**Hand-over after the visit: wired switches and light strips**

The customer runs several workshops that solder wires to switches, round plugs, light strips and LED beads. They want a semi-automatic wire-feed soldering machine: the operator holds the wires with both hands, starts the cycle, and the machine brings iron and solder. With similar shops we expect to sell 400 a year. They pay for their own repairs, so their fitters want standard wearing parts and settings made with one or two common keys.

- Place: a bench space 400 mm wide and 450 deep under a shelf 500 mm up, at any setting, cords and anything on the floor aside. One person carries it: 15 kg at most.
- Supply: one 230 V socket, no compressed air. 150 W iron, about 200 W in work. Later irons may weigh 0.3 kg more.
- Usual work: end boards 10 x 14 x 1.6 mm, three pads at 2.54 mm pitch. Other parts stand up to 70 mm taller. The iron must shift 30 mm fore and aft and lean 10 degrees to either side.
- Joint: tip travels at 100 mm/s and presses with 5 to 15 N, also when the work lies 1 mm high or low.
- Solder: 0.8 to 1.2 mm wire, fed at 1 to 50 mm/s. Spools are 72 mm across, 66 long, bore 19, up to 1 kg.
- Safety: if power fails or someone hits the stop, the hot tip must rise at least 5 mm off the work by itself. Neither heating nor drives may restart until someone asks for it.
- Room air: flux fumes, no water. One shift a day.

They would pay about 1,900 euros. They burned boards on their present machines whenever the mains dropped out, and asked about that twice.

**Design reasoning**

**Letting go of the joint**

The burned boards decide the drive, so I start there. The tip must press with 5 to 15 N, yet leave the work when nothing is powered. There is no air, so a cylinder is out. A screw is compact, but an 8 mm screw with 2 mm lead has a lead angle of about 5 degrees. At a friction of 0.15 it locks itself, and the tip stays on the pad. A toothed belt runs backwards freely, so I take a GT2 belt, a NEMA 17 stepper and springs that pull the slide up. A brake would do harm here.

The 16-tooth pulley moves the belt 32 mm a turn, so 100 mm/s needs 3.1 turns a second. Half of the motor's 0.4 N m over a radius of 5.1 mm gives 39 N. The belt allows 26 N in steady work, and I reckon with 45 N in a jam.

A rigid slide would press with whatever the motor gives when the work lies high. So the belt clamp drives the slide through a float. It lifts by an upper lug and pushes down through a spring with 4 mm of travel. The spring has 24 coils of 0.7 mm wire, about 0.67 N/mm, and is squeezed from 60 to 30 mm: 20 N. The stroke runs on 1.5 mm after landing, which makes it 21 N, inside the belt's 26.

Two extension springs lift. The main one has 64 coils of 0.8 wire (0.27 N/mm), the helper 39 coils of 0.5 (0.07 N/mm). With their initial tension they pull 18 N at the work. The slide with its iron weighs about 0.5 kg, so the tip presses with 21 + 5 - 18 = 8 N. Without power, 18 N stands against an estimated 10 N of weight, detent and friction. That is enough for (18 - 10) / 0.34, or 24 mm, so the iron rises the 19 mm to its upper buffer. With an iron 0.3 kg heavier it rises (18 - 13) / 0.34, or 15 mm. A pair with 15 N would lift that one only 6 to 7 mm, and too little with the head set more than about 1 mm lower.

The slide runs on a 12 mm miniature rail. In a jam, 45 N at the tip act 46 mm ahead of the belt's strand and 14.5 mm beside it. Over the block's 21.7 mm of steel that makes 95 and 30 N at each end, against a rating of 2.84 kN. Acetal buffers end a stroke of 32 mm.

**One wall that carries everything**

The head could have its own column beside a box of electrics. That means a second base and cables between the two. I use the cabinet wall as the column: an 8 x 248 mm slot, a nut bar behind it and three M5 screws. The same screws pass through horizontal slots in the head bracket, so one clamp sets height and reach. An arc slot in the bracket's flange sets the lean. The work plate slides sideways on its own slot to follow the leaning tip.

Wall, floor, front and roof are one folded piece of 1.5 mm steel, so height slot, feeder holes and work plate threads share one part. A moulded housing would look smoother, but a tool at an assumed 40,000 euros adds 100 euros to each machine in the first year. At 1,900 euros I stay with laser and brake.

The electrics don't fit side by side. Soldering station, supply, two drivers, board and contactor need about 367 cm² of floor; a 200 x 180 mm cabinet has 360, before a single wire. A larger floor would still fit the bench but costs sheet. I stand a chassis plate upright instead: supply on one side, drivers and board on the other, above the station.

**Bringing the solder**

Feeding from the slide would give the shortest path. But a feed motor weighs 265 g, and those 2.6 N would cost the heavier iron about 8 of its 15 mm of lift. The feeder therefore sits on the wall and pushes the wire through a PTFE tube to a needle on the slide, so needle and tip move together.

An 11 mm knurled brass wheel sits directly on the motor shaft, 34.6 mm a turn, so 50 mm/s takes 1.45 turns a second. At 0.2 N m the motor gives 36 N at its rim. A 625 bearing on a sprung lever presses the wire, by estimate with 20 N. Hub and needle have bores of 1.5 and 1.52 mm, enough for 1.2 mm solder.

The spool hangs on an M8 bolt through the cabinet's riser. Its 10 N act 56 mm out, so a 3 mm doubler is welded behind the 1.5 mm sheet.

**Making and buying it**

Bracket, head plate and work plate are laser-cut aluminium, the first and last of them bent. The rail column and iron clamp are milled, because rail seat and clamping bore need machined faces. Posts, hub and wheel are turned from bar. None needs its own moulding or casting tool. The jig's comb is milled PTFE, which solder doesn't wet.

I buy the 150 W soldering station and its iron, plus rail, belt, motors, drivers, supply, touchscreen and contactor. The 24 V side needs two drivers at 1.2 A, 0.4 A for the board and 0.13 A for the contactor coil: 2.9 A of the supply's 4.5.

The stop button drops the contactor, which cuts station and drivers. Only the start button pulls it in again. A foot switch starts each cycle.

**Wiring, assembly, repair**

The leads of stroke motor, fan and home sensor leave by a grommet in the riser, with loops inside the cabinet for the head's height. The iron's cord arches over the head to a plug on the wall. Longer leads let the rear cover stand aside and the side cover lie on the bench.

The shell is welded and coated, then takes its nuts, nut bar and feeder. The wired chassis goes in through the open back. The head is built on the bench together with its bracket and screwed to the wall; the needle holder follows. Covers close last.

All seven hand settings need only a 4 mm key, a 3 mm key and a thumb screw. Both keys stand in the tool ledge beside the spare tips.

**Against the brief**

- Bench place: met. About 334 mm long with the head fully forward, up to about 400 deep with it leaned right over, the needle holder run right out and the pedal's plug in, 410 high with it raised.
- Mass: met, about 11 kg.
- One 230 V socket, no compressed air, a seat for the end boards, 10.2 mm wide for their 10: met.
- About 200 W in work: to be tested. With iron and both motors at full current it draws more for a time.
- Taller work, 70 mm: met, the head rises 84. Shift of 30: met, 35.
- Lean of 10 degrees: met. The supplied jig follows to 11 degrees on its shorter side; beyond that, up to the head's 35, a job needs its own jig.
- 100 mm/s, and 1 to 50 mm/s of solder: sized for it, to be tested.
- Pressure: not shown yet. Where the work is met about 19 mm below the upper buffer, the sum gives 7 to 9 N with work 1 mm low or high. It leaves out friction, and a tenth on each spring force shifts it by about 4 N. The springs' tolerances and a way to adjust the float spring have to be worked out. Missed at the ends of the stroke: about 3 N at the bottom, and 17 N at the top with the heavier iron. From 15 to 22 mm below that buffer it is 13 to 6 N, with either iron and work 1 mm low or high; the board must refuse a stroke set to land elsewhere, a function still to be written.
- Rise of 5 mm without power: calculated at that same setting, to be tested for friction. Missed if the head is set more than about 14 mm lower, where the upper buffer leaves less than 5 mm, or about 10 mm with the heavier iron. The manual gives this setting.
- Solder sizes: met, 1.2 mm passes the 1.5 mm bore. Spool: met, a sleeve 13 mm across and 75 long takes its bore of 19 and length of 66. No self-restart: met, the contactor drops with the mains too and waits for the start button.
- Flux fumes, one shift a day: not shown. The life of belt and springs, and the rail's friction in flux, have to be worked out.
- Standard wearing parts: missed. Tip, belt, rail, motors and pinch bearing are standard; drive wheel, needle with hub, springs, buffers and PTFE comb are our own spares. Drive wheel, springs and buffers must become catalogue parts: their sizes have to be chosen, and feeder, spring posts, forces and stroke fitted to them. I ask the customer whether needle and comb may stay ours.
- Two common keys for the settings: met for the seven hand settings, the pinch spring, a needle change and home. Pinch and needle screws have 12 mm knurled heads, as socket screws would ask for 2.5 and 2 mm keys; the manual has the needle changed with the iron cold. Home is corrected by an offset on the touchscreen, as moving its sensor would take a cross-head screwdriver. Missed for the belt's tension: after a belt change the idler's screw takes a 2 mm key and its nut a 5.5 mm spanner. An idler clamp for the 3 mm key has to be worked out.
- Price: not costed; the parts list must be priced against the 1,900 euros before release. Folded sheet, bought drive parts and a bought station serve it.

Two weak spots stay open. There is no encoder, so lost steps show only at the next homing; the board must check home after every stroke. The rail has wipers but no bellows against flux, which could slow the lift; a bellows or a cleaning interval has to be settled. The head must be held by hand while its screws are eased. Hot, it could drop on a hand; a spring behind the slot must carry it. This need is missed: the spring's pull, its anchorage and its room beside the nut bar over 104 mm of travel have to be worked out. Some signal plugs on the board are alike; a swap damages nothing but must be found at the first trial. With the drivers' plugs swapped, feeding solder would move the hot iron; so each is of a plug series of its own and fits only its own header, and coding pins must do the same for the step and motor plugs on the two drivers.

The model below has neither the spring that carries the head, nor the catalogue parts for drive wheel, springs and buffers, nor the idler clamp for the 3 mm key, nor the coding pins, nor a way to adjust the float spring. I hold its release until it has them all, the parts list is priced and the customer has answered.

design.py (build123d, millimetres) builds the pieces and their assembly, and ends with product, the parts list, where each made piece names the folder of its shop programs. Its other words: bodies: what moves as one, the first standing still; joins: how the copies of a body hold; joints: a tree, each at 0 in the pose drawn; stops: copies that meet at the end of a range; couples: gears, screws, belts and cables; springs: their two ends; cables: drawn only; order: each copy with the way it comes from, and how far; show: about six seconds of the product at work; carries: the load of its use; yearly: how many are made in a year; spec: the ratings, loads, sizes and flows of such a product; turn: leaves its place by turning; drives: what moves each axis; tools: tool points with their payload. Part 1 of 4:

FILE: design.py
"""Semi-automatic wire-feed soldering machine: a belt-driven iron slide and a solder feeder on a stepped steel cabinet."""
from collections import namedtuple
from math import cos, pi, radians, sin

from build123d import *


FORE, AFT, FAR, NEAR, UP, DOWN = (1, 0, 0), (-1, 0, 0), (0, 1, 0), (0, -1, 0), (0, 0, 1), (0, 0, -1)
ORIGIN, CUT, BASE = (0, 0, 0), Mode.SUBTRACT, (Align.CENTER, Align.CENTER, Align.MIN)
PITCH = {2: 0.4, 3: 0.5, 4: 0.7, 5: 0.8, 6: 1, 8: 1.25, 12: 1, 16: 1}
CLEAR = {2: 2.4, 3: 3.4, 4: 4.5, 5: 5.5, 6: 6.4, 8: 8.5}
CLINCH_HOLE = {3: 4.2, 4: 5.4, 5: 6.4}
SINK_D = {CLEAR[3]: 6.8, CLEAR[4]: 9}  # for ISO 10642 M3 and M4
LOCK_3, LOCK_4, TAG_T = 0.8, 0.9, 0.8  # spring washers DIN 127 B, ring terminals
WASHER_4, NUT_4, FITTING_WASHER = 0.8, 3.2, 0.5
LEAD_IN, PLAY = 0.5, 0.05

# A machined hole: "tap" (through), "blind tap", "sink" (countersunk), "ream" or "drill".
Bore = namedtuple("Bore", "kind d at way depth")

# ---- Cabinet: x from the rear cover, y from the feeder wall, z from the bench
SHEET, BEND = 1.5, 1.5
CORNER = SHEET + BEND
CAB_L, CAB_W = 200, 180
FLOOR_Z, DECK_Z, ROOF_Z = 10, 248, 338
STEP_X, LEDGE_X = 112, 91
LIP, SEAM = 18, 0.3
EDGE_BREAK = 0.3  # brushed onto the cut edges of shell and covers
FLOOR_TOP, RISER_X, COVER_Y = FLOOR_Z + SHEET, STEP_X - SHEET, CAB_W - SHEET
SLOT_X, SLOT_W, SLOT_Z = 164.5, 8, (60, 308)
SPARE_HOLES = [(14.5, 168, 5), (14.5, 153, 5), (14.5, 109, 4), (41.5, 101.5, 4), (100.5, 170.5, 7)]  # x, z, diameter
SOCKET_X, SOCKET_Z = 41, 138  # GX16 panel hole
GROMMET_Y, GROMMET_Z, GROMMET_HOLE, GROMMET_D, GROMMET_BORE = 16, 261, 14, 18, 10  # in the riser, at the step's corner
LINER_T, LINER_X, LINER_Z, LINER_NOTCH = 0.5, (6, 112), (92, 180), (28, 92, 168)  # shuts the spare holes from inside
FEET = [(x, y) for x in (12, CAB_L - 12) for y in (11, CAB_W - 11)]
FOOT_SEAT = 2.8
REAR_SCREWS = [(y, z) for y in (10, CAB_W - 10) for z in (21, 200)]
LIP_SCREWS = [(62, 21), (165, 21), (189, 110), (189, 230), (155, 327)]  # x, z of the side cover's screws
VENT_L, VENT_W, VENT_PITCH = 30, 3, 8
SCREEN_Y, SCREEN_Z, SCREEN_BODY, SCREEN_BEZEL = 104, 281, (104, 72), (128, 84)
SCREEN_SCREWS = [(a * 58.5, b * 34) for a in (-1, 1) for b in (-1, 1)]
STOP_Y, STOP_Z, START_Z = 150, 170, 130
INLET_Y, INLET_Z, INLET_CUT, INLET_SCREWS = 134, 165, (27.5, 47.5), [(-20, 0), (20, 0)]  # IEC 60320 C14 with fuse and switch
PEDAL_SOCKET_X, PEDAL_SOCKET_Z = 110, 128  # GX12 panel hole
PEDAL_AT = (110, 330, 0)
EARTH_AT, COVER_EARTH_AT, SIDE_EARTH_AT = (46, 166), (INLET_Y - 30, INLET_Z - 50), (46, 45)
HEATER_AT, HEATER_SIZE = (128, 115), (140, 90, 95)
HEATER_SCREWS = [(a * 55, b * 35) for a in (-1, 1) for b in (-1, 1)]
HEATER_WINDOW, HEATER_WINDOW_Z = (64, 44), 66  # over the heater unit's base
CONTACTOR_AT, CONTACTOR_SIZE, CONTACTOR_FOOT, CONTACTOR_SCREWS = (26.5, 101), (45, 58, 57), 4, [(-17.5, -25), (17.5, 25)]
GUARD_Y, GUARD_X = 10.2, 148  # the guard behind the height slot
GUARD_SCREWS = [(GUARD_Y + 11, z) for z in (145, 225)]

# ---- Chassis plate with the electrics
CHASSIS_X, CHASSIS_Y, CHASSIS_TOP = 40, 50, 226
CHASSIS_FLOOR_SCREWS = [(x, CHASSIS_Y + 11) for x in (55, 175)]
CHASSIS_FRONT_SCREW = (CHASSIS_Y + 11, 215)
SUPPLY_X, SUPPLY_Z, SUPPLY_SIZE = 126, 74, (129, 97, 30)
SUPPLY_SCREWS = [(a * 52.5, b * 38.5) for a in (-1, 1) for b in (-1, 1)]
SUPPLY_TERMINALS = [9.5 * k - 40.75 for k in range(7)]  # L, N, earth, minus, minus, plus, plus
CLIP_X, CLIP_Z, CLIP_D, CLIP_T, CLIP_SCREW = 125, 221, 8, 1.2, 12
DRIVER_XS, DRIVER_Z, DRIVER_SCREW = (54, 84), 172, 39.5
BOARD_X, BOARD_Z, BOARD_SIZE, BOARD_T, BOARD_LIFT = 146, 170, (84, 66), 1.6, 8
BOARD_HOLES = [(a * 37.5, b * 28.5) for a in (-1, 1) for b in (-1, 1)]
BOARD_PLUGS = {"supply": (24, -27), "fan": (10, -27), "pedal": (-6, -27), "home": (-22, -27), "stop": (-35, -9), "ready": (-35, 9),
               "stroke": (2, 27), "feed": (20, 27), "screen": (-20, 27)}
PLUG_PITCH = {"XH": 2.5, "PH": 2, "VH": 3.96, "ZH": 1.5, "GH": 1.25}  # JST series
PLUG_SERIES = {**dict.fromkeys(BOARD_PLUGS, "XH"), "supply": "VH", "fan": "PH", "screen": "PH",
               "stroke": "ZH", "feed": "GH"}  # a plug with 24 V or a driver's steps fits only its own header

# ---- Terminals of the bought electrics, each in its unit's frame
INLET_TAIL, INLET_TABS = 32, [(-4, 17.5), (4, 17.5), (0, -11.5)]  # live and neutral after fuse and switch, earth
STOP_TAIL, STOP_TABS = 34, [(4, 4.5), (-4, 4.5), (4, -4.5), (-4, -4.5)]  # the contactor's pair, the board's pair
START_TAIL, START_TABS = 33, [(4, 0), (-4, 0)]
CONTACTOR_POLES, CONTACTOR_ROW, CONTACTOR_TOP = [8.5 * k for k in range(-2, 3)], 16, 47  # coil, holding contact, 24 V, neutral, live
HEATER_TERMINAL_Z, HEATER_OUTLET, HEATER_READY = 50, (-38, 80), (32, 80)
DRIVER_H, SCREEN_BACK, SOCKET_TAIL = 55, 24, 12

# ---- Cords and plugs
CORD_D, PLUG_L, BOOT_L = 4.8, 30, 20
PEDAL_LOOP_YS, PEDAL_LOOP_Z = (104, 156), 235  # the pedal socket's lead has a loop that lets the side cover lie on the bench
CONNECTOR_AT, CONNECTOR_L, CONNECTOR_LEAD, CONNECTOR_POLES = (151, -23, 253), 17, 5, (-1.25, 1.25)
HARNESS_SLANT = 22  # the harness leans toward the wall in the grommet; its bend of three diameters stands 12 behind the riser

# ---- Head bracket and its clamp
PLATE, BRACKET_BEND = 3, 4
BRACKET_X, BRACKET_Z, BRACKET_H = 203.5, 186.5, 100  # the flange's front, the middle slot
BRACKET_LEG, BRACKET_FLANGE = 81, 75
CLAMP_PITCH, REACH_SLOT_START, REACH_SLOTS = 30, 70.5, (40, 50, 60)
CLAMP_ZS = (-CLAMP_PITCH, 0, CLAMP_PITCH)
NUT_BAR, TONGUE = (16, 8, 74), (SLOT_W - 0.4, 1.3)
FELT_D, FELT_T = 10, 1  # pads between nut bar and slot guard
PIVOT_Y, PIVOT_Z, ARC_R, TILT = -22, 177, 40, 35

# ---- Head
HEAD_X = BRACKET_X + PLATE
HEAD_PLATE_Y, HEAD_Z = (-70, -12), (123, 273)
COLUMN_T, COLUMN_Y, COLUMN_Z, COLUMN_LEG_Y = 17, (-68, -38), (128, 228), -49
RAIL_Y, RAIL_Z, RAIL_L, RAIL_T, RAIL_H, RAIL_PITCH, RAIL_END = -56, 181.5, 90, 8, 13, 25, 7.5  # MGN12 rail
BLOCK_Z, BLOCK_L, BLOCK_STEEL, BLOCK_W, BLOCK_PITCH = 176.5, 34.7, 21.7, 27, (20, 15)  # MGN12C block
RAIL_ZS = [RAIL_Z - RAIL_L / 2 + RAIL_END + k * RAIL_PITCH for k in range(4)]
BUFFER_D, BUFFER_Y, BUFFER_ZS, BUFFER_SLEEVE = 7, -44.5, (133.5, 207.5), (3.2, 5, 6)  # beside the rail, on steel sleeves
BUFFER_HOLE, BUFFER_H = BUFFER_SLEEVE[1] + 0.1, BUFFER_SLEEVE[2] - 0.2
STROKE = [round(z - BLOCK_Z + way * (BLOCK_L + BUFFER_D) / 2, 2) for z, way in zip(BUFFER_ZS, (1, -1))]
RAIL_X = HEAD_X + COLUMN_T
CARRIAGE_X = RAIL_X + RAIL_H
FACE_X = CARRIAGE_X + PLATE
COLUMN_SCREWS = [(-58, z) for z in (155, 208)]
MOTOR_S, MOTOR_L, MOTOR_P, MOTOR_PILOT, MOTOR_SHAFT, SHAFT_D = 42.3, 38, 31, 22, 24, 5  # NEMA 17
MOTOR_SCREWS = [(a * MOTOR_P / 2, b * MOTOR_P / 2) for a in (-1, 1) for b in (-1, 1)]
MOTOR_TIES = [MOTOR_SCREWS[k] for k in (0, 2, 3)]  # on the stroke motor a longer fourth one holds the spring post
MOTOR_CAP, TIE_SINK = 8, 2.4
BELT_PITCH, BELT_W, BELT_L, BELT_BACK, PULLEY_TEETH = 2, 6, 272, 0.38, 16  # GT2
PULLEY_R = PULLEY_TEETH * BELT_PITCH / (2 * pi)
PULLEY_D, PULLEY_SCREW, PULLEY_TRACK = 13, 3, 10.5  # over the flanges; set screws and middle of the teeth from the hub's end
BELT_SPAN = (BELT_L - PULLEY_TEETH * BELT_PITCH) / 2
MOTOR_X, MOTOR_Y, MOTOR_Z = 229, -34, 252
IDLER_Z = MOTOR_Z - BELT_SPAN
DRIVE_T = 6
DRIVE_BACK = MOTOR_Y + DRIVE_T
DRIVE_SCREW_ZS = (134, 165, 200, 252)
BELT_Y = DRIVE_BACK + 5.5
STRIP_X, STRIP_W, STRIP_Z, STRIP_SLOT = MOTOR_X + MOTOR_P / 2, 10, (195.5, 284.5), (205.5, 275.5)
STRIP_SPARES = [(-2.2, 282), (2.2, 282)]
SENSOR_Z, SENSOR_SCREWS, FLAG_Y = 200.5, [(0, -2.3), (0, 2.3)], -18.5

# ---- Slide
CARRIAGE_Y, CARRIAGE_Z, CARRIAGE_REAR, CARRIAGE_BEND = (-83, -5), (132.5, 192.5), 210, 2
CARRIAGE_EAR = (4, 156)  # y, z: carries the float guide
CARRIAGE_SPARES = [(x, z) for x in (215.5, 230.5) for z in (172.5, 182.5)]
BLOCK_SCREWS = [(RAIL_Y + a * BLOCK_PITCH[0] / 2, BLOCK_Z + b * BLOCK_PITCH[1] / 2) for a in (-1, 1) for b in (-1, 1)]
BELT_CLAMP, BELT_GROOVE, BELT_CLAMP_Z, BELT_CLAMP_SCREW = (8, 30, 14.5), (6.5, 0.55), 200.5, 6.5
PAD_T, PAD_W, BELT_CLAMP_X, TOOTH_GAPS, TOOTH_GAP = 1.5, 20, 234.5, 7, (1.5, 1.45)
FLOAT, FLOAT_X, FLOAT_Y, FLOAT_ROOM = 4, BELT_CLAMP_X - BELT_CLAMP[0] / 2, -8, 30  # the iron's sprung travel, its axis, the spring's room
FLOAT_BORE, FLOAT_PIN, FLOAT_PIN_L, FLOAT_LUG = 4, 3.9, 60, 6
FLOAT_GUIDE_Y, FLOAT_SPINE_YS = (-4, 11), (4, 6)  # from the float's axis; the spine beside the spring and beside the clamp
FLOAT_SEAT = -BELT_CLAMP[2] / 2 - FLOAT_ROOM
FLOAT_GUIDE_Z = (FLOAT_SEAT - FLOAT_LUG, BELT_CLAMP[2] / 2 + FLOAT_LUG)
FLOAT_SCREWS = [(FLOAT_Y + 7.5, z) for z in (163, 184)]
FLAG_Z, FLAG_H, FLAG_L, FLAG_SCREWS = 184.5, 19, 8, [(-9.5, 179), (-9.5, 188)]
POST_NECK, POST_L, POST_RIM, POST_HOLE = 5, 7.4, (10, 1), 3.2
ANCHOR_L, ANCHOR_RIM = 8, (8, 1)
SPRING_X, SPRING_Y, SPRING_ZS = MOTOR_X - MOTOR_P / 2, MOTOR_Y - MOTOR_L - POST_L / 2, (137.5, MOTOR_Z - MOTOR_P / 2)
HELPER_X, HELPER_Y, HELPER_ZS = 232, MOTOR_Y - POST_L / 2, (173, 225.5)
Spring = namedtuple("Spring", "outer wire coils free fitted ends tension", defaults=[0])  # tension: newtons wound into a close coil
HOOK_L, HOOK_MOUTH = 8, POST_NECK + 0.2  # open hooks, which go over the posts' necks from the side
# Lengths inside the hooks, which lie round the far sides of their posts
RETURN_SPRING = Spring(7, 0.8, 64, 52 + 2 * HOOK_L, SPRING_ZS[1] - SPRING_ZS[0] + POST_NECK, "hooks", 3.3)
HELPER_SPRING = Spring(6.5, 0.5, 39, 20 + 2 * HOOK_L, HELPER_ZS[1] - HELPER_ZS[0] + POST_NECK, "hooks", 0.6)
FLOAT_SPRING = Spring(6, 0.7, 24, 60, FLOAT_ROOM, "closed")
IRON_X, IRON_Y, TIP_Z, IRON_NECK, IRON_TOP = 280, -37, 55, 20, 270
RELIEF_R, RELIEF_TURN, RELIEF_STRAIGHT = 45, 26, 13
ARM_Z, ARM_D, ARM_L, ARM_H, ARM_WALL, ARM_SCREW, SPACER_D = 161, 16, 50, 16, 2, 19, 11
CLAMP_X, CLAMP_BASE, CLAMP_W, CLAMP_L, CLAMP_SCREW_X, CLAMP_SLIT = FACE_X + ARM_D, 5.5, 26, 43.5, 38, 2
FAN_S, FAN_T, FAN_P, FAN_FLANGE, FAN_Z = 60, 15, 50, 2.5, 109
FAN_SCREWS = [(IRON_Y + a * FAN_P / 2, FAN_Z + FAN_P / 2) for a in (-1, 1)]

# ---- Needle holder
BAR_X, BAR_W, BAR_T, BAR_Z, BAR_FOOT, BAR_SLOT_TOP, BAR_SLOT_END = 228, 16, 2, (104.5, 224), 36, 219, 31
BAR_Y, BAR_SCREW_ZS = CARRIAGE_Y[0] - BAR_T, (141, 166)
HEX_Y, HEX_AF, HEX_L = -62, 8, 24
EYE_D, EYE_T, EYE_L, EYE_THREAD = 12, 6, 25, 9.5  # DIN 444 M5
SWIVEL_Z, SWIVEL_D, SWIVEL_Y, SWIVEL_HEAD, SWIVEL_NECK = 65, 12, (HEX_Y + EYE_T / 2, -30), 11, 9
NEEDLE_D, NEEDLE_DIP, NEEDLE_OUT, NEEDLE_BACK = 1.8, 13, 45, 18.5
NEEDLE_BORE, HUB_L, HUB_AF, HUB_HEXAGON, HUB_RIM, HUB_BARREL, HUB_NOSE = 1.52, 12, 7, (5, 8.5), (6.8, 0.8), 5.7, 3.6
HUB_PASSAGE, HUB_SEAT = 1.5, (1.85, 3.5)  # passes solder up to 1.4
THUMB_D, THUMB_H = 16, 10
KNURL_D, KNURL_H = 12, 2.5  # heads of the pinch and needle screws

# ---- Work plate and jig
WORK_T, WORK_BEND, WORK_TOP = 4, 5, 5
WORK_L, WORK_WING, WORK_Y, WORK_ARM_Y = 100, 40, (-66, 86), -8
UPRIGHT_Y, UPRIGHT_TOP, WORK_SCREWS = (-22, 86), 36, [(12, 24), (42, 24)]
WORK_SLOT = (-17, 81)  # along the upright: the jig follows a tilted iron
WORK_SPARES = [(223, -53), (240, -24)]
JIG_X, JIG_L, JIG_W, JIG_FOOT, JIG_H, JIG_WALL = 270.5, 52, 36, 4, 25.5, 5
JIG_SCREW, JIG_SCREW_Z, JAW_GAP = 21, 13.5, 1.5
COMB_X, COMB_L, COMB_T, COMB_H, COMB_RIDGE = 278, 20.5, 18, 38, 4
COMB_GROOVES, COMB_PITCH, COMB_GROOVE = 7, 2.54, (1.5, 2)
NEST_W, NEST_DEPTH, COMB_RELIEF = 10.2, 3, (6, 8)  # the work's seat, and the trench under tip and needle; depths from the teeth
WORKPIECE, WORK_PAD = (10, 14, 1.6), (1.8, 6, 0.2)  # a light strip's end board with three tinned pads
NEST_Z = WORK_TOP + JIG_FOOT + COMB_H - NEST_DEPTH

# ---- Feeder, in its own frame: u to the front, v up, w out of the wall
FEEDER_X, FEEDER_Z, FEEDER_LEAN = 62.5, 197.5, 10
FEEDER_HALF, FEEDER_D, FEEDER_TOP = 24, 19.5, 22
WHEEL_D, WHEEL_W, WHEEL_SCREW_W = 11, (8, 21.5), 18.2
SOLDER_D, WIRE_W = 1, 12.5
WIRE_U = (WHEEL_D + SOLDER_D) / 2
ROLLER_D, ROLLER_T, ROLLER_POST = 16, 5, 8  # bearing 625
ROLLER_U = WIRE_U + (SOLDER_D + ROLLER_D) / 2
SHIM_T = 0.5
LEVER_W, LEVER_PIVOT, LEVER_SHUT, LEVER_OPEN = SHEET + SHIM_T, MOTOR_SCREWS[3], -3.7, 4
BUSH_D, BUSH_NECK, BUSH_FLANGE, BUSH_RIM, BUSH_HOLE = 5, 2.2, 1.3, 10, 3.2
PINCH_U, PINCH_V, TONGUE_L = -20, (-10, 8), 5
PINCH_SCREW_L, LEVER_TOE = 16, (5, 10.5, -18)
SEAT_D, SEAT_L, SEAT_COLLAR, SEAT_PIN, SEAT_SPIGOT, SEAT_BORE, SEAT_HOLE = 7, 10.5, (9, 1.5), 5.2, 4, 3.1, 7
PINCH_SPRING = Spring(7.5, 0.8, 7, 23, PINCH_V[1] - PINCH_V[0], "closed")
FITTING_H, GUIDE_GAP = 12, 8.5

# ---- Spool and tool ledge
SPINDLE_Y, SPINDLE_Z, SPINDLE_X, SPINDLE_L = 14, 314, 13.3, 110
DOUBLER_Y, DOUBLER_Z = (-9, 36), (-24, 18)  # about the spindle
SLEEVE_D, SLEEVE_WALL, SLEEVE_L = 13, 2, 75
WASHER_8, NUT_8, LOCK_8, COLLAR_8 = 1.6, 4, 2, 5.7
SPOOL_X, SPOOL_L, SPOOL_D, SPOOL_CHEEK, SPOOL_BORE, SPOOL_CORE, WINDING_D = 21, 66, 72, 3, 19, 34, 66
SPOOL_Z = SPINDLE_Z - (SPOOL_BORE - SLEEVE_D) / 2
SLIM_TIP_AT, BROAD_TIPS_AT = (100.5, 28), [(96, 55), (104.5, 70)]
KEYS = [(105.5, 165, 4, 112.5, 24), (100.5, 158, 3, 101, 24)]  # x, y, across flats, long arm, short arm

# ---- Machined holes, each in its piece's frame
NUT_BAR_BORES = [Bore("tap", 5, (0, -TONGUE[1], z), FAR, NUT_BAR[1] + TONGUE[1]) for z in CLAMP_ZS]
HEAD_PLATE_BORES = [Bore("sink", CLEAR[3], (0, y - PIVOT_Y, z - PIVOT_Z), FORE, PLATE)
                    for y, z in COLUMN_SCREWS + [(MOTOR_Y + DRIVE_T / 2, z) for z in DRIVE_SCREW_ZS]]
COLUMN_BORES = [*[Bore("blind tap", 3, (0, 0, z - RAIL_Z), AFT, 6) for z in RAIL_ZS],
                *[Bore("blind tap", 3, (-COLUMN_T, y - RAIL_Y, z - RAIL_Z), FORE, 6) for y, z in COLUMN_SCREWS],
                *[Bore("blind tap", 3, (0, BUFFER_Y - RAIL_Y, z - RAIL_Z), AFT, 7) for z in BUFFER_ZS],
                Bore("blind tap", 5, (-COLUMN_T, PIVOT_Y - ARC_R - RAIL_Y, PIVOT_Z - RAIL_Z), FORE, 10.5)]
DRIVE_BORES = [*[Bore("blind tap", 3, (HEAD_X - MOTOR_X, DRIVE_T / 2, z - MOTOR_Z), FORE, 6) for z in DRIVE_SCREW_ZS],
               *[Bore("drill", CLEAR[3], (x, 0, z), FAR, DRIVE_T) for x, z in MOTOR_SCREWS],
               Bore("tap", 3, (HELPER_X - MOTOR_X, 0, HELPER_ZS[1] - MOTOR_Z), FAR, DRIVE_T)]
CARRIAGE_BORES = [
    *[Bore("sink", CLEAR[4], (0, IRON_Y + a * ARM_SCREW - RAIL_Y, ARM_Z - BLOCK_Z), FORE, PLATE) for a in (-1, 1)],
    *[Bore(kind, d, (PLATE, y - RAIL_Y, z - BLOCK_Z), AFT, PLATE) for kind, d, spots in (
        ("tap", 3, FAN_SCREWS + FLAG_SCREWS),
        ("drill", 3.2, [(HELPER_Y, HELPER_ZS[0])]),
        ("drill", CLEAR[3], FLOAT_SCREWS),
        ("sink", CLEAR[3], BLOCK_SCREWS)) for y, z in spots],
    *[Bore(kind, d, (x - CARRIAGE_X, CARRIAGE_Y[0] - RAIL_Y, z - BLOCK_Z), FAR, PLATE) for kind, d, spots in (
        ("drill", CLINCH_HOLE[5], [(BAR_X, z) for z in BAR_SCREW_ZS]),
        ("drill", 3.2, CARRIAGE_SPARES + [(SPRING_X, SPRING_ZS[0])])) for x, z in spots]]
BELT_CLAMP_BORES = [Bore("tap", 3, (0, a * BELT_CLAMP_SCREW, 0), AFT, BELT_CLAMP[0]) for a in (-1, 1)]
BELT_CLAMP_PIN_BORES = [Bore("ream", FLOAT_BORE, (-BELT_CLAMP[0] / 2, FLOAT_Y - BELT_Y, BELT_CLAMP[2] / 2), DOWN, BELT_CLAMP[2]),
                        Bore("tap", 3, (-BELT_CLAMP[0] / 2, BELT_CLAMP[1] - PAD_W / 2, 0), NEAR, 4)]
FLOAT_HALF = CARRIAGE_X - FLOAT_X
FLOAT_BORES = [*[Bore("tap", 3, (FLOAT_HALF, y - FLOAT_Y, z - BELT_CLAMP_Z), AFT, 2 * FLOAT_HALF) for y, z in FLOAT_SCREWS],
               Bore("drill", 4.5, (0, FLOAT_GUIDE_Y[1], 0), NEAR, FLOAT_GUIDE_Y[1] - FLOAT_SPINE_YS[1]),
               *[Bore("ream", FLOAT_BORE, (0, 0, z), way, FLOAT_LUG) for z, way in zip(FLOAT_GUIDE_Z, (UP, DOWN))]]
ARM_BORES = [Bore("drill", CLEAR[4], (0, a * ARM_SCREW, 0), AFT, ARM_WALL) for a in (-1, 1)]
SPACER_BORES = [Bore("tap", 4, (0, 0, ARM_D - ARM_WALL), DOWN, ARM_D - ARM_WALL)]
CLAMP_JAW = (CLAMP_W - CLAMP_SLIT) / 2
CLAMP_BORES = [*[Bore("drill", CLEAR[4], (0, a * ARM_SCREW, 0), FORE, CLAMP_BASE) for a in (-1, 1)],
               Bore("drill", CLEAR[4], (CLAMP_SCREW_X, CLAMP_W / 2, 0), NEAR, CLAMP_JAW),
               Bore("tap", 4, (CLAMP_SCREW_X, -CLAMP_W / 2, 0), FAR, CLAMP_JAW)]
ANCHOR_BORES = [Bore("tap", 3, ORIGIN, UP, ANCHOR_L + ANCHOR_RIM[1])]
HEX_POST_BORES = [Bore("blind tap", 5, ORIGIN, DOWN, 10), Bore("blind tap", 5, (0, 0, -HEX_L), UP, 11)]
SWIVEL_L = SWIVEL_Y[1] - SWIVEL_Y[0]
SWIVEL_BORES = [Bore("drill", NEEDLE_D + 0.1, (-SWIVEL_D / 2 * cos(radians(NEEDLE_DIP)), SWIVEL_D / 2 * sin(radians(NEEDLE_DIP)), SWIVEL_Y[1] - IRON_Y),
                     (cos(radians(NEEDLE_DIP)), -sin(radians(NEEDLE_DIP)), 0), SWIVEL_D)]
SWIVEL_ENDS = [Bore("blind tap", 4, ORIGIN, UP, 6.5), Bore("blind tap", 5, (0, 0, SWIVEL_L), DOWN, 8)]
HUB_THREAD = Bore("blind tap", 4, ORIGIN, UP, 5)
WORK_BORES = [*[Bore("tap", 4, (x - CAB_L, y, 0), DOWN, WORK_T) for x, y in WORK_SPARES],
              *[Bore("sink", CLEAR[3], (JIG_X - CAB_L + a * JIG_SCREW, IRON_Y, -WORK_T), UP, WORK_T) for a in (-1, 1)]]
JIG_BORES = [*[Bore("tap", 3, (a * JIG_SCREW, 0, 0), UP, JIG_FOOT) for a in (-1, 1)],
             *[Bore("tap", 4, (a * JIG_SCREW, COMB_T / 2 + JIG_WALL, JIG_SCREW_Z), NEAR, JIG_WALL) for a in (-1, 1)]]
FEEDER_BORES = [Bore("tap", 3, (PINCH_U, -FEEDER_HALF, WIRE_W), FAR, SHEET)]
LEVER_BORES = [Bore("ream", BUSH_D, (*LEVER_PIVOT, 0), UP, SHEET)]
WHEEL_BORES = [Bore("tap", 3, (0, WHEEL_D / 2, WHEEL_SCREW_W - WHEEL_W[0]), NEAR, 4)]


# ================================================================ Features that many pieces share

def at(point, axis=UP, x=None):
    """The place whose z runs along axis."""
    return Location(Plane(point, x_dir=x, z_dir=axis))


def side(y):
    """A plane for sketches in x and z, which extrudes toward the viewer."""
    return Plane.XZ.offset(-y)


def block(xs, ys, zs, mode=Mode.ADD):
    with Locations(tuple(sum(span) / 2 for span in (xs, ys, zs))):
        Box(*(abs(b - a) for a, b in (xs, ys, zs)), mode=mode)


def rod(point, way, d, length, mode=Mode.ADD):
    with Locations(at(point, way)):
        Cylinder(d / 2, length, align=BASE, mode=mode)


def turned(*profile, mode=Mode.ADD):
    """Revolves an outline of (radius, z) about z."""
    with BuildSketch(Plane.XZ) as outline:
        Polygon(*profile, align=None)
    revolve(outline.sketch.faces(), Axis.Z, mode=mode)


def hexagon(across, z, height, mode=Mode.ADD):
    with BuildSketch(Plane.XY.offset(z)) as outline:
        RegularPolygon(across / 2, 6, major_radius=False)
    extrude(outline.sketch, height, mode=mode)


def panel(outline, edge):
    """A flat of the cabinet's sheet, with its cut edges broken by edge on both faces; round holes stay square for clinch parts."""
    with BuildPart() as flat:
        extrude(outline.sketch, SHEET)
        if edge:
            chamfer([rim for face in flat.faces().sort_by(SortBy.AREA)[-2:] for rim in face.edges() if not rim.is_closed], edge)
    add(flat.part)


def flange(start, end, out, up, height, t=SHEET, r=BEND, edge=0):
    """A right-angle fold on the edge start-end of a sheet's outer face; height counts from that face.
    Its cut edges are broken by edge, and it reaches as far into the panels that it joins."""
    plane, run = Plane(start, x_dir=out, z_dir=Vector(out).cross(Vector(up))), Vector(end) - Vector(start)
    leg = height - r - t
    with BuildPart() as fold:
        with BuildSketch(plane):
            with Locations((0, r + t)):
                Circle(r + t)
                Circle(r, mode=CUT)
            Rectangle(r + t, r + t, align=Align.MIN, mode=Mode.INTERSECT)
            if leg or edge:
                patch((r, r + t), (r + t, r + t + (leg or edge)))
            if edge:
                patch((-edge, 0), (0, t))
        extrude(amount=run.length, dir=run.normalized())
        if edge:
            along, rising = [fold.faces().sort_by(Axis(start, way)) for way in (run, up)]
            cut = [along[0], along[-1]] + ([rising[-1]] if leg else [])
            chamfer([rim for face in cut for rim in face.edges() if abs(rim.length - t) > 0.001], edge)
    add(fold.part)


def patch(xs, ys, mode=Mode.ADD):
    """A rectangle of a sketch, between its limits."""
    with Locations((sum(xs) / 2, sum(ys) / 2)):
        Rectangle(abs(xs[1] - xs[0]), abs(ys[1] - ys[0]), mode=mode)


def rounded_outline(*corners):
    """A polygon of (x, y, corner radius)."""
    with BuildSketch() as outline:
        Polygon(*[c[:2] for c in corners], align=None)
        for x, y, radius in corners:
            if radius:
                fillet(outline.vertices().sort_by_distance((x, y, 0))[0], radius)
    return outline.sketch


def pierce(spots, d):
    """Round holes in a sketch."""
    with Locations(*spots):
        Circle(d / 2, mode=CUT)


def vents(centre, columns, rows):
    with Locations(centre), GridLocations(VENT_L + VENT_PITCH, VENT_PITCH, columns, rows):
        SlotOverall(VENT_L, VENT_W, mode=CUT)


def machine(bores):
    for bore in bores:
        rod(bore.at, bore.way, bore.d, bore.depth, CUT)
        if bore.kind == "blind tap":
            rod(bore.at, bore.way, bore.d - PITCH[bore.d], bore.depth + 3 * PITCH[bore.d], CUT)
        if bore.kind == "sink":
            with Locations(at(bore.at, bore.way)):
                Cone(SINK_D[bore.d] / 2, bore.d / 2, (SINK_D[bore.d] - bore.d) / 2, align=BASE, mode=CUT)


# ================================================================ Cabinet

def make_cabinet_shell(edge=EDGE_BREAK):
    """Feeder wall with floor, front and roof folded from it; the roof runs on as the tool ledge."""
    rear, front, low, deck, top = SHEET + CORNER, CAB_L - CORNER, FLOOR_Z + CORNER, DECK_Z - SHEET - CORNER, ROOF_Z - CORNER
    far = COVER_Y - CORNER
    with BuildPart() as shell:
        with BuildSketch(side(SHEET)) as outline:
            Polygon((rear, low), (front, low), (front, top), (STEP_X, top), (STEP_X, deck), (rear, deck), align=None)
            patch((SLOT_X - SLOT_W / 2, SLOT_X + SLOT_W / 2), SLOT_Z, CUT)
            for x, z, d in SPARE_HOLES + [(SOCKET_X, SOCKET_Z, 16.2)]:
                pierce([(x, z)], d)
            with Locations(Location((FEEDER_X, FEEDER_Z), FEEDER_LEAN)):  # NEMA 17 face
                pierce([(0, 0)], MOTOR_PILOT + 0.5)
                pierce(MOTOR_SCREWS, CLEAR[3] + 0.2)
        panel(outline, edge)
        flange((rear, 0, low + 1), (rear, 0, deck - 1), AFT, FAR, LIP, edge=edge)
        flange((rear + 1, 0, deck), (RISER_X - 2, 0, deck), UP, FAR, LIP, edge=edge)

        flange((rear + 0.5, 0, low), (front - 0.5, 0, low), DOWN, FAR, CORNER, edge=edge)
        with BuildSketch(Plane.XY.offset(FLOOR_Z)) as outline:
            patch((SHEET + 1.5, CAB_L), (CORNER, far))
            pierce(FEET, CLINCH_HOLE[3])
            pierce(CHASSIS_FLOOR_SCREWS, CLEAR[3] + 0.6)
            pierce([(HEATER_AT[0] + x, HEATER_AT[1] + y) for x, y in HEATER_SCREWS], CLEAR[4] + 0.3)
            pierce([EARTH_AT], 4)
            pierce([(CONTACTOR_AT[0] + x, CONTACTOR_AT[1] + y) for x, y in CONTACTOR_SCREWS], CLINCH_HOLE[4])
        panel(outline, edge)
        flange((2 * LIP + 4, far, FLOOR_Z), (front - 1, far, FLOOR_Z), FAR, UP, LIP, edge=edge)

        flange((STEP_X, 0, top), (front - 0.5, 0, top), UP, FAR, CORNER, edge=edge)
        with BuildSketch(Plane.XY.offset(ROOF_Z - SHEET)) as outline:
            add(rounded_outline((LEDGE_X, CORNER, 3), (CAB_L, CORNER, 0), (CAB_L, far, 0), (LEDGE_X, far, 3)))
            pierce([SLIM_TIP_AT], 8.5)
            pierce(BROAD_TIPS_AT, 5)
            for x, y, across, *_ in KEYS:
                pierce([(x, y)], across + 1)
        panel(outline, edge)
        flange((STEP_X + 4, far, ROOF_Z), (front - 1, far, ROOF_Z), FAR, DOWN, LIP, edge=edge)

        flange((front, 0, low + 0.5), (front, 0, top - 0.5), FORE, FAR, CORNER, edge=edge)
        with BuildSketch(Plane.YZ.offset(CAB_L - SHEET)) as outline:  # openings of the front
            patch((CORNER, far), (FLOOR_TOP + SEAM, ROOF_Z - SHEET - SEAM))
            with Locations((SCREEN_Y, SCREEN_Z)):
                RectangleRounded(SCREEN_BODY[0] + 1, SCREEN_BODY[1] + 1, 1, mode=CUT)
                pierce(SCREEN_SCREWS, CLINCH_HOLE[3])
            with Locations((HEATER_AT[1], FLOOR_TOP + HEATER_WINDOW_Z)):
                RectangleRounded(*HEATER_WINDOW, 3, mode=CUT)
            pierce([(STOP_Y, STOP_Z), (STOP_Y, START_Z)], 16.2)
            pierce(WORK_SCREWS, CLINCH_HOLE[4])
            pierce([CHASSIS_FRONT_SCREW] + GUARD_SCREWS, CLEAR[3] + 0.6)
        panel(outline, edge)
        flange((CAB_L, far, FLOOR_Z + LIP + 2), (CAB_L, far, ROOF_Z - LIP - 2), FAR, AFT, LIP, edge=edge)

        for x, z in LIP_SCREWS:
            rod((x, COVER_Y, z), NEAR, CLINCH_HOLE[3], SHEET, CUT)
        for y, z in REAR_SCREWS[:2]:
            rod((SHEET, y, z), FORE, CLINCH_HOLE[3], SHEET, CUT)
    return shell.part


def make_step_deck():
    """Top of the low section and the riser behind the raised one; spot-welded to the shell."""
    end, foot, top, edge = RISER_X - BEND, DECK_Z + BEND, ROOF_Z - SHEET - CORNER, SHEET + CORNER
    with BuildPart() as deck:
        block((0, end), (0, CAB_W), (DECK_Z - SHEET, DECK_Z))
        flange((end, edge + 0.5, DECK_Z - SHEET), (end, CAB_W, DECK_Z - SHEET), FORE, UP, CORNER)
        with BuildSketch(Plane.YZ.offset(RISER_X)):
            patch((edge, CAB_W), (foot, top))
            pierce([(SPINDLE_Y, SPINDLE_Z)], CLEAR[8])
            pierce([(GROMMET_Y, GROMMET_Z)], GROMMET_HOLE)
        extrude(amount=SHEET)
        flange((RISER_X, edge, DECK_Z + LIP), (RISER_X, edge, top - 1), NEAR, FORE, LIP)
        flange((RISER_X, LIP + 4, top), (RISER_X, CAB_W - LIP, top), UP, FORE, LIP)
    return deck.part


def make_spindle_doubler():
    """Welded behind the riser, where the spindle bears on it"""
    with BuildPart() as doubler:
        with BuildSketch(Plane.YZ) as outline:
            patch(DOUBLER_Y, DOUBLER_Z)
            fillet(outline.vertices(), 3)
            pierce([(0, 0)], CLEAR[8])
        extrude(amount=PLATE)
    return doubler.part


def make_rear_cover(edge=EDGE_BREAK):
    with BuildPart() as cover:
        with BuildSketch(Plane.YZ) as outline:
            patch((0, CAB_W), (FLOOR_Z + 1, DECK_Z - SHEET - SEAM))
            fillet(outline.vertices(), 2)
            pierce(REAR_SCREWS, CLEAR[3] + 0.6)
            pierce([COVER_EARTH_AT], 4)
            with Locations((INLET_Y, INLET_Z)):
                RectangleRounded(*INLET_CUT, 1, mode=CUT)
                pierce(INLET_SCREWS, CLINCH_HOLE[3])
            vents((CAB_W / 2 - 15, 215), 2, 4)
        panel(outline, edge)
    return cover.part


def make_side_cover(edge=EDGE_BREAK):
    """The far wall"""
    rear, deck = SHEET + CORNER, DECK_Z - SHEET - CORNER
    with BuildPart() as cover:
        with BuildSketch(side(CAB_W)) as outline:
            add(rounded_outline((rear, FLOOR_Z, 0), (CAB_L, FLOOR_Z, 2), (CAB_L, ROOF_Z, 2), (STEP_X + SEAM, ROOF_Z, 2), (STEP_X + SEAM, deck, 0), (rear, deck, 0)))
            pierce(LIP_SCREWS, CLEAR[3] + 0.6)
            pierce([(PEDAL_SOCKET_X, PEDAL_SOCKET_Z)], 12.2)
            pierce([SIDE_EARTH_AT], 4)
            vents((HEATER_AT[0] - 5, 66), 3, 7)
            vents((152, 290), 1, 5)
        panel(outline, edge)
        flange((rear, CAB_W, FLOOR_Z + 4), (rear, CAB_W, deck - 1), AFT, NEAR, LIP, edge=edge)
        flange((rear + 1, CAB_W, deck), (RISER_X - 2, CAB_W, deck), UP, NEAR, LIP, edge=edge)
        for y, z in REAR_SCREWS[2:]:
            rod((SHEET, y, z), FORE, CLINCH_HOLE[3], SHEET, CUT)
    return cover.part


def make_slot_guard():
    """Channel behind the height slot, screwed to the front; it keeps the nut bar's tongue in the slot, and fingers and solder out of the cabinet."""
    edge, zs = CAB_L - SHEET - CORNER, (SLOT_Z[0] - 10, SLOT_Z[1] + 10)
    with BuildPart() as guard:
        block((GUARD_X + CORNER, edge), (GUARD_Y, GUARD_Y + SHEET), zs)
        flange(*[(GUARD_X + CORNER, GUARD_Y + SHEET, z) for z in zs], AFT, NEAR, GUARD_Y - SEAM)
        flange(*[(edge, GUARD_Y, z) for z in zs], FORE, FAR, LIP)
        for y, z in GUARD_SCREWS:
            rod((CAB_L - SHEET, y, z), AFT, CLINCH_HOLE[3], SHEET, CUT)
    return guard.part


def make_wall_liner():
    """Self-adhesive insulating sheet: no solder wire gets through the spare holes to the mains terminals"""
    (rear, front), (low, top), (left, right, notch) = LINER_X, LINER_Z, LINER_NOTCH
    with BuildPart() as liner:
        with BuildSketch(side(SHEET + LINER_T)):
            add(rounded_outline((rear, low, 3), (front, low, 3), (front, top, 3), (right, top, 3), (right, notch, 3), (left, notch, 3), (left, top, 3), (rear, top, 3)))
            pierce([(SOCKET_X, SOCKET_Z)], 22)
        extrude(amount=LINER_T)
    return liner.part


def make_chassis_plate():
    """Carries supply, drivers and controller board"""
    low, front = FLOOR_TOP + CORNER, CAB_L - SHEET - CORNER
    with BuildPart() as plate:
        with BuildSketch(side(CHASSIS_Y + SHEET)):
            add(rounded_outline((CHASSIS_X, low, 0), (front, low, 0), (front, CHASSIS_TOP, 0), (CHASSIS_X, CHASSIS_TOP, 5)))
            pierce([(SUPPLY_X + x, SUPPLY_Z + z) for x, z in SUPPLY_SCREWS], CLEAR[3] + 0.2)
            pierce([(x, DRIVER_Z + a * DRIVER_SCREW) for x in DRIVER_XS for a in (-1, 1)], CLINCH_HOLE[3])
            pierce([(BOARD_X + x, BOARD_Z + z) for x, z in BOARD_HOLES], CLINCH_HOLE[3])
            pierce([(CLIP_X, CLIP_Z - CLIP_SCREW)], CLINCH_HOLE[4])
        extrude(amount=SHEET)
        flange((CHASSIS_X, CHASSIS_Y, low), (front - 1, CHASSIS_Y, low), DOWN, FAR, LIP)
        flange((front, CHASSIS_Y, FLOOR_TOP + 2 * LIP), (front, CHASSIS_Y, CHASSIS_TOP), FORE, FAR, LIP)
        for x, y in CHASSIS_FLOOR_SCREWS:
            rod((x, y, FLOOR_TOP), UP, CLINCH_HOLE[3], SHEET, CUT)
        rod((CAB_L - SHEET, *CHASSIS_FRONT_SCREW), AFT, CLINCH_HOLE[3], SHEET, CUT)
    return plate.part


def make_controller_board():
    """Bare board"""
    with BuildPart() as board:
        with BuildSketch():
            Rectangle(*BOARD_SIZE)
            pierce(BOARD_HOLES, CLEAR[3])
        extrude(amount=BOARD_T)
    return board.part


# ================================================================ Head

def make_nut_bar():
    """Runs behind the wall with its tongue in the height slot"""
    width, thick, length = NUT_BAR
    with BuildPart() as bar:
        block((-width / 2, width / 2), (0, thick), (-length / 2, length / 2))
        block((-TONGUE[0] / 2, TONGUE[0] / 2), (-TONGUE[1], 0), (-length / 2, length / 2))
        machine(NUT_BAR_BORES)
    return bar.part


def make_head_bracket():
    """Origin on the wall, in the flange's front face, level with the middle slot."""
    half, corner = BRACKET_H / 2, PLATE + BRACKET_BEND
    with BuildPart() as bracket:
        with BuildSketch(side(0)):
            add(rounded_outline((-BRACKET_LEG, -half, 9), (-corner, -half, 0), (-corner, half, 0), (-BRACKET_LEG, half, 9)))
            for z, length in zip(CLAMP_ZS, REACH_SLOTS):
                with Locations((length / 2 - REACH_SLOT_START, z)):
                    SlotOverall(length, CLEAR[5], mode=CUT)
        extrude(amount=PLATE)
        flange((-corner, 0, -half), (-corner, 0, half), FORE, NEAR, corner, PLATE, BRACKET_BEND)
        pivot = (PIVOT_Y, PIVOT_Z - BRACKET_Z)
        with BuildSketch(Plane.YZ.offset(-PLATE)):
            add(rounded_outline((-BRACKET_FLANGE, -half, 6), (-corner, -half, 0), (-corner, half, 0), (-BRACKET_FLANGE, half, 6)))
            pierce([pivot], 5.3)
            with BuildLine(mode=Mode.PRIVATE) as swing:
                CenterArc(pivot, ARC_R, 180 - TILT, 2 * TILT)
            SlotArc(swing.wire(), CLEAR[5], mode=CUT)
        extrude(amount=PLATE)
    return bracket.part


def make_head_plate():
    """Origin on the tilt axis; the top is cut back for the motor's lead."""
    (near, far), (low, top) = [y - PIVOT_Y for y in HEAD_PLATE_Y], [z - PIVOT_Z for z in HEAD_Z]
    neck, shoulder = MOTOR_Y - 8 - PIVOT_Y, COLUMN_Z[1] + 6 - PIVOT_Z
    with BuildPart() as plate:
        with BuildSketch(Plane.YZ):
            add(rounded_outline((near, low + 3, 6), (far, low + 3, 6), (far, 10, 20), (DRIVE_BACK + 4 - PIVOT_Y, top - 2, 5), (neck, top - 2, 5),
                                (neck, shoulder, 6), (near, shoulder, 6)))
            pierce([(0, 0)], CLINCH_HOLE[5])
            pierce([(-ARC_R, 0)], CLEAR[5])
        extrude(amount=PLATE)
        machine(HEAD_PLATE_BORES)
    return plate.part


def make_rail_column():
    """Origin in the middle of the MGN12 rail's seat; under the rail it is cut away for the needle holder's thumb screw"""
    with BuildPart() as column:
        block((-COLUMN_T, 0), [y - RAIL_Y for y in COLUMN_Y], [z - RAIL_Z for z in COLUMN_Z])
        block((-COLUMN_T, 0), (COLUMN_Y[0] - RAIL_Y, COLUMN_LEG_Y - RAIL_Y), (COLUMN_Z[0] - RAIL_Z, -RAIL_L / 2), CUT)
        machine(COLUMN_BORES)
    return column.part


def make_drive_plate():
    """Holds motor and belt idler in line; origin in the middle of the NEMA 17 face. The slot tensions the belt"""
    rear, (low, top) = HEAD_X - MOTOR_X, [z - MOTOR_Z for z in HEAD_Z]
    waist, tail, toe = -7, HELPER_ZS[1] - MOTOR_Z - 5, 6.5
    with BuildPart() as plate:
        with BuildSketch(side(DRIVE_T)):
            add(rounded_outline((rear, low, 0), (toe, low, 3), (toe, low + 18, 3), (waist, low + 18, 4.5), (waist, tail, 4.5),
                                (toe, tail, 3), (toe, -top, 4.5), (top, -top, 4), (top, top, 4), (rear, top, 0)))
            pierce([(0, 0)], MOTOR_PILOT + 0.2)
            with Locations(((CLEAR[3] - CLEAR[4]) / 2, -BELT_SPAN)):  # the axle lies along its front flank
                SlotOverall(7, CLEAR[4], rotation=90, mode=CUT)
        extrude(amount=DRIVE_T)
        machine(DRIVE_BORES)
    return plate.part


def make_sensor_strip():
    """Its slot rides on the motor's two front screws and sets the home position; origin at the sensor."""
    half, waist, (low, top) = STRIP_W / 2, 1.5 - STRIP_W / 2, [z - SENSOR_Z for z in STRIP_Z]
    with BuildPart() as strip:
        with BuildSketch(side(SHEET)):
            add(rounded_outline((waist, low, 1.5), (half, low, 1.5), (half, top, 1.5), (-half, top, 1.5), (-half, 6, 0), (waist, 3.5, 0)))
            with Locations((0, sum(STRIP_SLOT) / 2 - SENSOR_Z)):
                SlotOverall(STRIP_SLOT[1] - STRIP_SLOT[0], CLEAR[3] + 0.1, rotation=90, mode=CUT)
            pierce(SENSOR_SCREWS, CLEAR[2])
            pierce([(x, z - SENSOR_Z) for x, z in STRIP_SPARES], 1.6)
        extrude(amount=SHEET)
    return strip.part


def make_end_buffer():
    """Ends the stroke; its screw is drawn tight on the steel sleeve inside it"""
    with BuildPart() as buffer:
        rod(ORIGIN, UP, BUFFER_D, BUFFER_H)
        Hole(BUFFER_HOLE / 2)
    return buffer.part


def make_spring_post(length=POST_L):
    with BuildPart() as post:
        rod(ORIGIN, UP, POST_NECK, length)
        rod((0, 0, length), UP, *POST_RIM)
        Hole(POST_HOLE / 2)
    return post.part


def make_motor_post():
    """Stands in the counterbore of a tie screw."""
    return make_spring_post(POST_L + TIE_SINK)


def make_spring_anchor():
    """Screwed to the carriage; its rim keeps the spring's lower loop on"""
    with BuildPart() as anchor:
        rod(ORIGIN, UP, POST_NECK, ANCHOR_L)
        rod((0, 0, ANCHOR_L), UP, *ANCHOR_RIM)
        machine(ANCHOR_BORES)
    return anchor.part


def make_spring(spring):
    with BuildPart() as coil:
        rod(ORIGIN, UP, spring.outer, spring.fitted)
        rod(ORIGIN, UP, spring.outer - 2 * spring.wire, spring.fitted, CUT)
    return coil.part


def make_return_spring():
    return make_spring(RETURN_SPRING)


def make_helper_spring():
    return make_spring(HELPER_SPRING)


def make_pinch_spring():
    return make_spring(PINCH_SPRING)


# ================================================================ Slide

def make_carriage():
    """Origin in the middle of the MGN12C block's top. The front carries iron and fan, the side the needle bar."""
    corner, rear = PLATE + CARRIAGE_BEND, CARRIAGE_REAR - CARRIAGE_X
    (near, far), (low, top) = [y - RAIL_Y for y in CARRIAGE_Y], [z - BLOCK_Z for z in CARRIAGE_Z]
    edge, skirt = near + corner, low - 4
    ear, lobe = CARRIAGE_EAR[0] - RAIL_Y, CARRIAGE_EAR[1] - BLOCK_Z
    with BuildPart() as carriage:
        with BuildSketch(Plane.YZ):
            add(rounded_outline((edge, low, 0), (edge + 5, low, 0), (edge + 9, skirt, 2), (far, skirt, 3), (far, lobe, 3), (ear, lobe, 2), (ear, top, 2), (edge, top, 0)))
        extrude(amount=PLATE)
        flange((PLATE, edge, low), (PLATE, edge, top), NEAR, AFT, corner, PLATE, CARRIAGE_BEND)
        with BuildSketch(side(near + PLATE)):
            add(rounded_outline((rear, low, 3), (-CARRIAGE_BEND, low, 0), (-CARRIAGE_BEND, top, 0), (rear, top, 3)))
        extrude(amount=PLATE)
        machine(CARRIAGE_BORES)
    return carriage.part

def make_belt_clamp():
    """Takes seven teeth of the belt's front strand and holds them against the pad; its far end carries the float pin"""
    thick, width, height = BELT_CLAMP
    with BuildPart() as clamp:
        block((-thick, 0), (-PAD_W / 2, width - PAD_W / 2), (-height / 2, height / 2))
        block((-BELT_GROOVE[1], 0), (-BELT_GROOVE[0] / 2, BELT_GROOVE[0] / 2), (-height / 2, height / 2), CUT)
        with BuildSketch(Plane.YZ), GridLocations(0, BELT_PITCH, 1, TOOTH_GAPS):
            SlotCenterToCenter(BELT_GROOVE[0], TOOTH_GAP[0])
        extrude(amount=-TOOTH_GAP[1], mode=CUT)
        machine(BELT_CLAMP_BORES + BELT_CLAMP_PIN_BORES)
    return clamp.part


def make_belt_pad():
    """Screwed to the clamp across the belt's back"""
    with BuildPart() as pad:
        with BuildSketch(Plane.YZ):
            RectangleRounded(PAD_W, BELT_CLAMP[2], 1)
            pierce([(a * BELT_CLAMP_SCREW, 0) for a in (-1, 1)], CLEAR[3])
        extrude(amount=-PAD_T)
    return pad.part


def make_float_guide():
    """The belt clamp lifts the slide by the upper lug, and pushes it down through the spring on the lower one.
    Origin on the pin's axis, in the middle of the clamp"""
    across, (near, far), half = (-FLOAT_HALF, FLOAT_HALF), FLOAT_GUIDE_Y, BELT_CLAMP[2] / 2
    with BuildPart() as guide:
        block(across, (near, far), FLOAT_GUIDE_Z)
        block(across, (near, FLOAT_SPINE_YS[0]), (FLOAT_SEAT, half), CUT)
        block(across, (near, FLOAT_SPINE_YS[1]), (-half - FLOAT, half), CUT)
        machine(FLOAT_BORES)
    return guide.part


def make_float_pin():
    """Fast in the belt clamp; it runs greased in both lugs of the guide"""
    with BuildPart() as pin:
        rod(ORIGIN, UP, FLOAT_PIN, FLOAT_PIN_L)
        chamfer(pin.edges().filter_by(GeomType.CIRCLE), LEAD_IN)
    return pin.part


def make_float_spring():
    return make_spring(FLOAT_SPRING)


def make_home_flag():
    """Origin on the carriage's face, in the middle of the blade"""
    edge = CORNER - SHEET / 2
    with BuildPart() as flag:
        with BuildSketch(Plane.YZ):
            patch((edge, CARRIAGE_Y[1] - FLAG_Y), (-FLAG_H / 2, FLAG_H / 2))
            pierce([(y - FLAG_Y, z - FLAG_Z) for y, z in FLAG_SCREWS], CLEAR[3])
        extrude(amount=SHEET)
        flange((0, edge, -FLAG_H / 2), (0, edge, FLAG_H / 2), NEAR, FORE, FLAG_L)
    return flag.part


def make_iron_arm():
    """A length of channel, open toward the carriage; origin on its back."""
    with BuildPart() as arm:
        block((-ARM_D, 0), (-ARM_L / 2, ARM_L / 2), (-ARM_H / 2, ARM_H / 2))
        block((-ARM_D, -ARM_WALL), (-ARM_L / 2, ARM_L / 2), (ARM_WALL - ARM_H / 2, ARM_H / 2 - ARM_WALL), CUT)
        machine(ARM_BORES)
    return arm.part


def make_arm_spacer():
    with BuildPart() as spacer:
        rod(ORIGIN, UP, SPACER_D, ARM_D - ARM_WALL)
        chamfer(spacer.edges().filter_by(GeomType.CIRCLE).sort_by(Axis.Z)[-1], LEAD_IN)
        machine(SPACER_BORES)
    return spacer.part


def clamp_outline():
    foot, body = ARM_L / 2, CLAMP_W / 2
    return rounded_outline((0, -foot, 0), (CLAMP_BASE, -foot, 0), (CLAMP_BASE, -body, 2.3), (CLAMP_L, -body, 1),
                           (CLAMP_L, body, 1), (CLAMP_BASE, body, 2.3), (CLAMP_BASE, foot, 0), (0, foot, 0))


def make_iron_clamp():
    """Slit block round the iron's neck; origin in the middle of its foot."""
    bore = IRON_X - CLAMP_X
    with BuildPart() as clamp:
        with BuildSketch():
            add(clamp_outline())
            pierce([(bore, 0)], IRON_NECK)
        extrude(amount=ARM_H / 2, both=True)
        chamfer(clamp.edges().filter_by(GeomType.CIRCLE).sort_by(SortBy.RADIUS)[-2:], LEAD_IN)
        block((bore, CLAMP_L), (-CLAMP_SLIT / 2, CLAMP_SLIT / 2), (-ARM_H, ARM_H), CUT)
        machine(CLAMP_BORES)
    return clamp.part


def make_needle_bar():
    """One slot runs down the bar, through the bend and along the foot; origin under the heel."""
    half, corner, height = BAR_W / 2, 2 * BAR_T, BAR_Z[1] - BAR_Z[0]
    slot_top = BAR_SLOT_TOP - BAR_Z[0]
    with BuildPart() as bar:
        with BuildSketch(side(BAR_T)):
            add(rounded_outline((-half, corner, 0), (half, corner, 0), (half, height, 3), (-half, height, 3)))
            SlotOverall(2 * slot_top, CLEAR[5], rotation=90, mode=CUT)
        extrude(amount=BAR_T)
        for a in (-1, 1):
            flange((a * half, 0, corner), (a * CLEAR[5] / 2, 0, corner), DOWN, FAR, corner, BAR_T, BAR_T)
        with BuildSketch():
            add(rounded_outline((-half, corner, 0), (half, corner, 0), (half, BAR_FOOT, 2), (-half, BAR_FOOT, 2)))
            SlotOverall(2 * BAR_SLOT_END, CLEAR[5], rotation=90, mode=CUT)
        extrude(amount=BAR_T)
    return bar.part


def make_hexagon_post():
    """Takes the thumb screw above and the eye bolt below."""
    with BuildPart() as post:
        hexagon(HEX_AF, -HEX_L, HEX_L)
        machine(HEX_POST_BORES)
    return post.part


def make_needle_swivel():
    """Its neck is clamped to the eye bolt; a thumb screw in its head holds the needle."""
    with BuildPart() as swivel:
        rod(ORIGIN, UP, SWIVEL_D, SWIVEL_HEAD)
        chamfer(swivel.edges().filter_by(GeomType.CIRCLE), LEAD_IN)
        rod((0, 0, SWIVEL_HEAD), UP, SWIVEL_NECK, SWIVEL_L - SWIVEL_HEAD)
        machine(SWIVEL_ENDS + SWIVEL_BORES)
    return swivel.part


def make_needle_hub():
    """The feed tube screws into its back; the drill's cone leads the solder on into the needle, which is bonded into its nose."""
    low, top = HUB_HEXAGON
    with BuildPart() as hub:
        rod(ORIGIN, UP, *HUB_RIM)
        rod(ORIGIN, UP, HUB_BARREL, low)
        hexagon(HUB_AF, low, top - low)
        rod(ORIGIN, UP, HUB_NOSE, HUB_L)
        machine([HUB_THREAD])
        with Locations((0, 0, HUB_THREAD.depth + 3 * PITCH[HUB_THREAD.d])):
            Cone((HUB_THREAD.d - PITCH[HUB_THREAD.d]) / 2, 0, 1, align=BASE, mode=CUT)
        rod(ORIGIN, UP, HUB_PASSAGE, HUB_L, CUT)
        rod((0, 0, HUB_L), DOWN, *HUB_SEAT, CUT)
    return hub.part


# ================================================================ Work plate and jig

def make_work_plate():
    """Origin on its top, under the cabinet's front edge."""
    corner, (near, far) = WORK_T + WORK_BEND, WORK_Y
    relief = UPRIGHT_Y[0] - WORK_T
    with BuildPart() as plate:
        with BuildSketch(Plane.XY.offset(-WORK_T)):
            add(rounded_outline((0, near, 18), (WORK_L, near, 9), (WORK_L, WORK_ARM_Y, 9), (WORK_WING, WORK_ARM_Y, 22), (WORK_WING, far, 22),
                                (corner, far, 0), (corner, UPRIGHT_Y[0], 0), (corner + 3, UPRIGHT_Y[0], 1.5), (corner + 3, relief, 1.5), (0, relief, 1.5)))
        extrude(amount=WORK_T)
        flange((corner, UPRIGHT_Y[0], -WORK_T), (corner, UPRIGHT_Y[1], -WORK_T), AFT, UP, corner, WORK_T, WORK_BEND)
        with BuildSketch(Plane.YZ):
            top = UPRIGHT_TOP - WORK_TOP
            add(rounded_outline((UPRIGHT_Y[0], WORK_BEND, 0), (UPRIGHT_Y[1], WORK_BEND, 0), (UPRIGHT_Y[1], top, 3), (UPRIGHT_Y[0], top, 3)))
            with Locations((sum(WORK_SLOT) / 2, WORK_SCREWS[0][1] - WORK_TOP)):
                SlotOverall(WORK_SLOT[1] - WORK_SLOT[0], CLEAR[4], mode=CUT)
        extrude(amount=WORK_T)
        machine(WORK_BORES)
    return plate.part


def make_jig_base():
    """Foot and fixed jaw."""
    with BuildPart() as jig:
        block((-JIG_L / 2, JIG_L / 2), (-JIG_W / 2, JIG_W / 2), (0, JIG_FOOT))
        block((-JIG_L / 2, JIG_L / 2), (COMB_T / 2, COMB_T / 2 + JIG_WALL), (JIG_FOOT, JIG_H))
        machine(JIG_BORES)
    return jig.part


def make_jig_cheek():
    with BuildPart() as jaw:
        with BuildSketch(side(0)) as outline:
            patch((-JIG_L / 2, JIG_L / 2), (JIG_FOOT + JAW_GAP - JIG_SCREW_Z, JIG_H - JIG_SCREW_Z))
            fillet(outline.vertices(), 1)
            pierce([(-JIG_SCREW, 0), (JIG_SCREW, 0)], CLEAR[4])
        extrude(amount=PLATE)
    return jaw.part


def make_wire_comb():
    """The work lies in a nest against the ridge, whose grooves hold the wires at the 2.54 pitch of its pads.
    It bridges a trench, so that neither tip nor needle comes down on the plastic."""
    ends, near, ridge = (-COMB_L / 2, COMB_L / 2), -COMB_T / 2, COMB_T / 2 - COMB_RIDGE
    with BuildPart() as comb:
        block(ends, (near, -near), (0, COMB_H))
        block(ends, (near, 0), (COMB_H - COMB_GROOVE[1], COMB_H), CUT)
        block(ends, (0, ridge), (COMB_H - NEST_DEPTH, COMB_H), CUT)
        block((COMB_PITCH - NEST_W / 2, COMB_PITCH + NEST_W / 2), (near, 0), (COMB_H - NEST_DEPTH, COMB_H), CUT)
        block(ends, (-COMB_RELIEF[0] / 2, COMB_RELIEF[0] / 2), (COMB_H - COMB_RELIEF[1], COMB_H), CUT)
        with Locations((0, 0, COMB_H)), GridLocations(COMB_PITCH, 0, COMB_GROOVES, 1):
            Box(COMB_GROOVE[0], COMB_T, 2 * COMB_GROOVE[1], mode=CUT)
    return comb.part


def make_workpiece():
    """What is soldered; origin under its middle pad, on the iron's line"""
    (width, length, thick), (pad_w, pad_l, tin), end = WORKPIECE, WORK_PAD, COMB_T / 2 - COMB_RIDGE
    with BuildPart() as work:
        block((-width / 2, width / 2), (end - length, end), (0, thick))
        with Locations((0, 1, thick)), GridLocations(COMB_PITCH, 0, 3, 1):
            Box(pad_w, pad_l, tin, align=BASE)
    return work.part
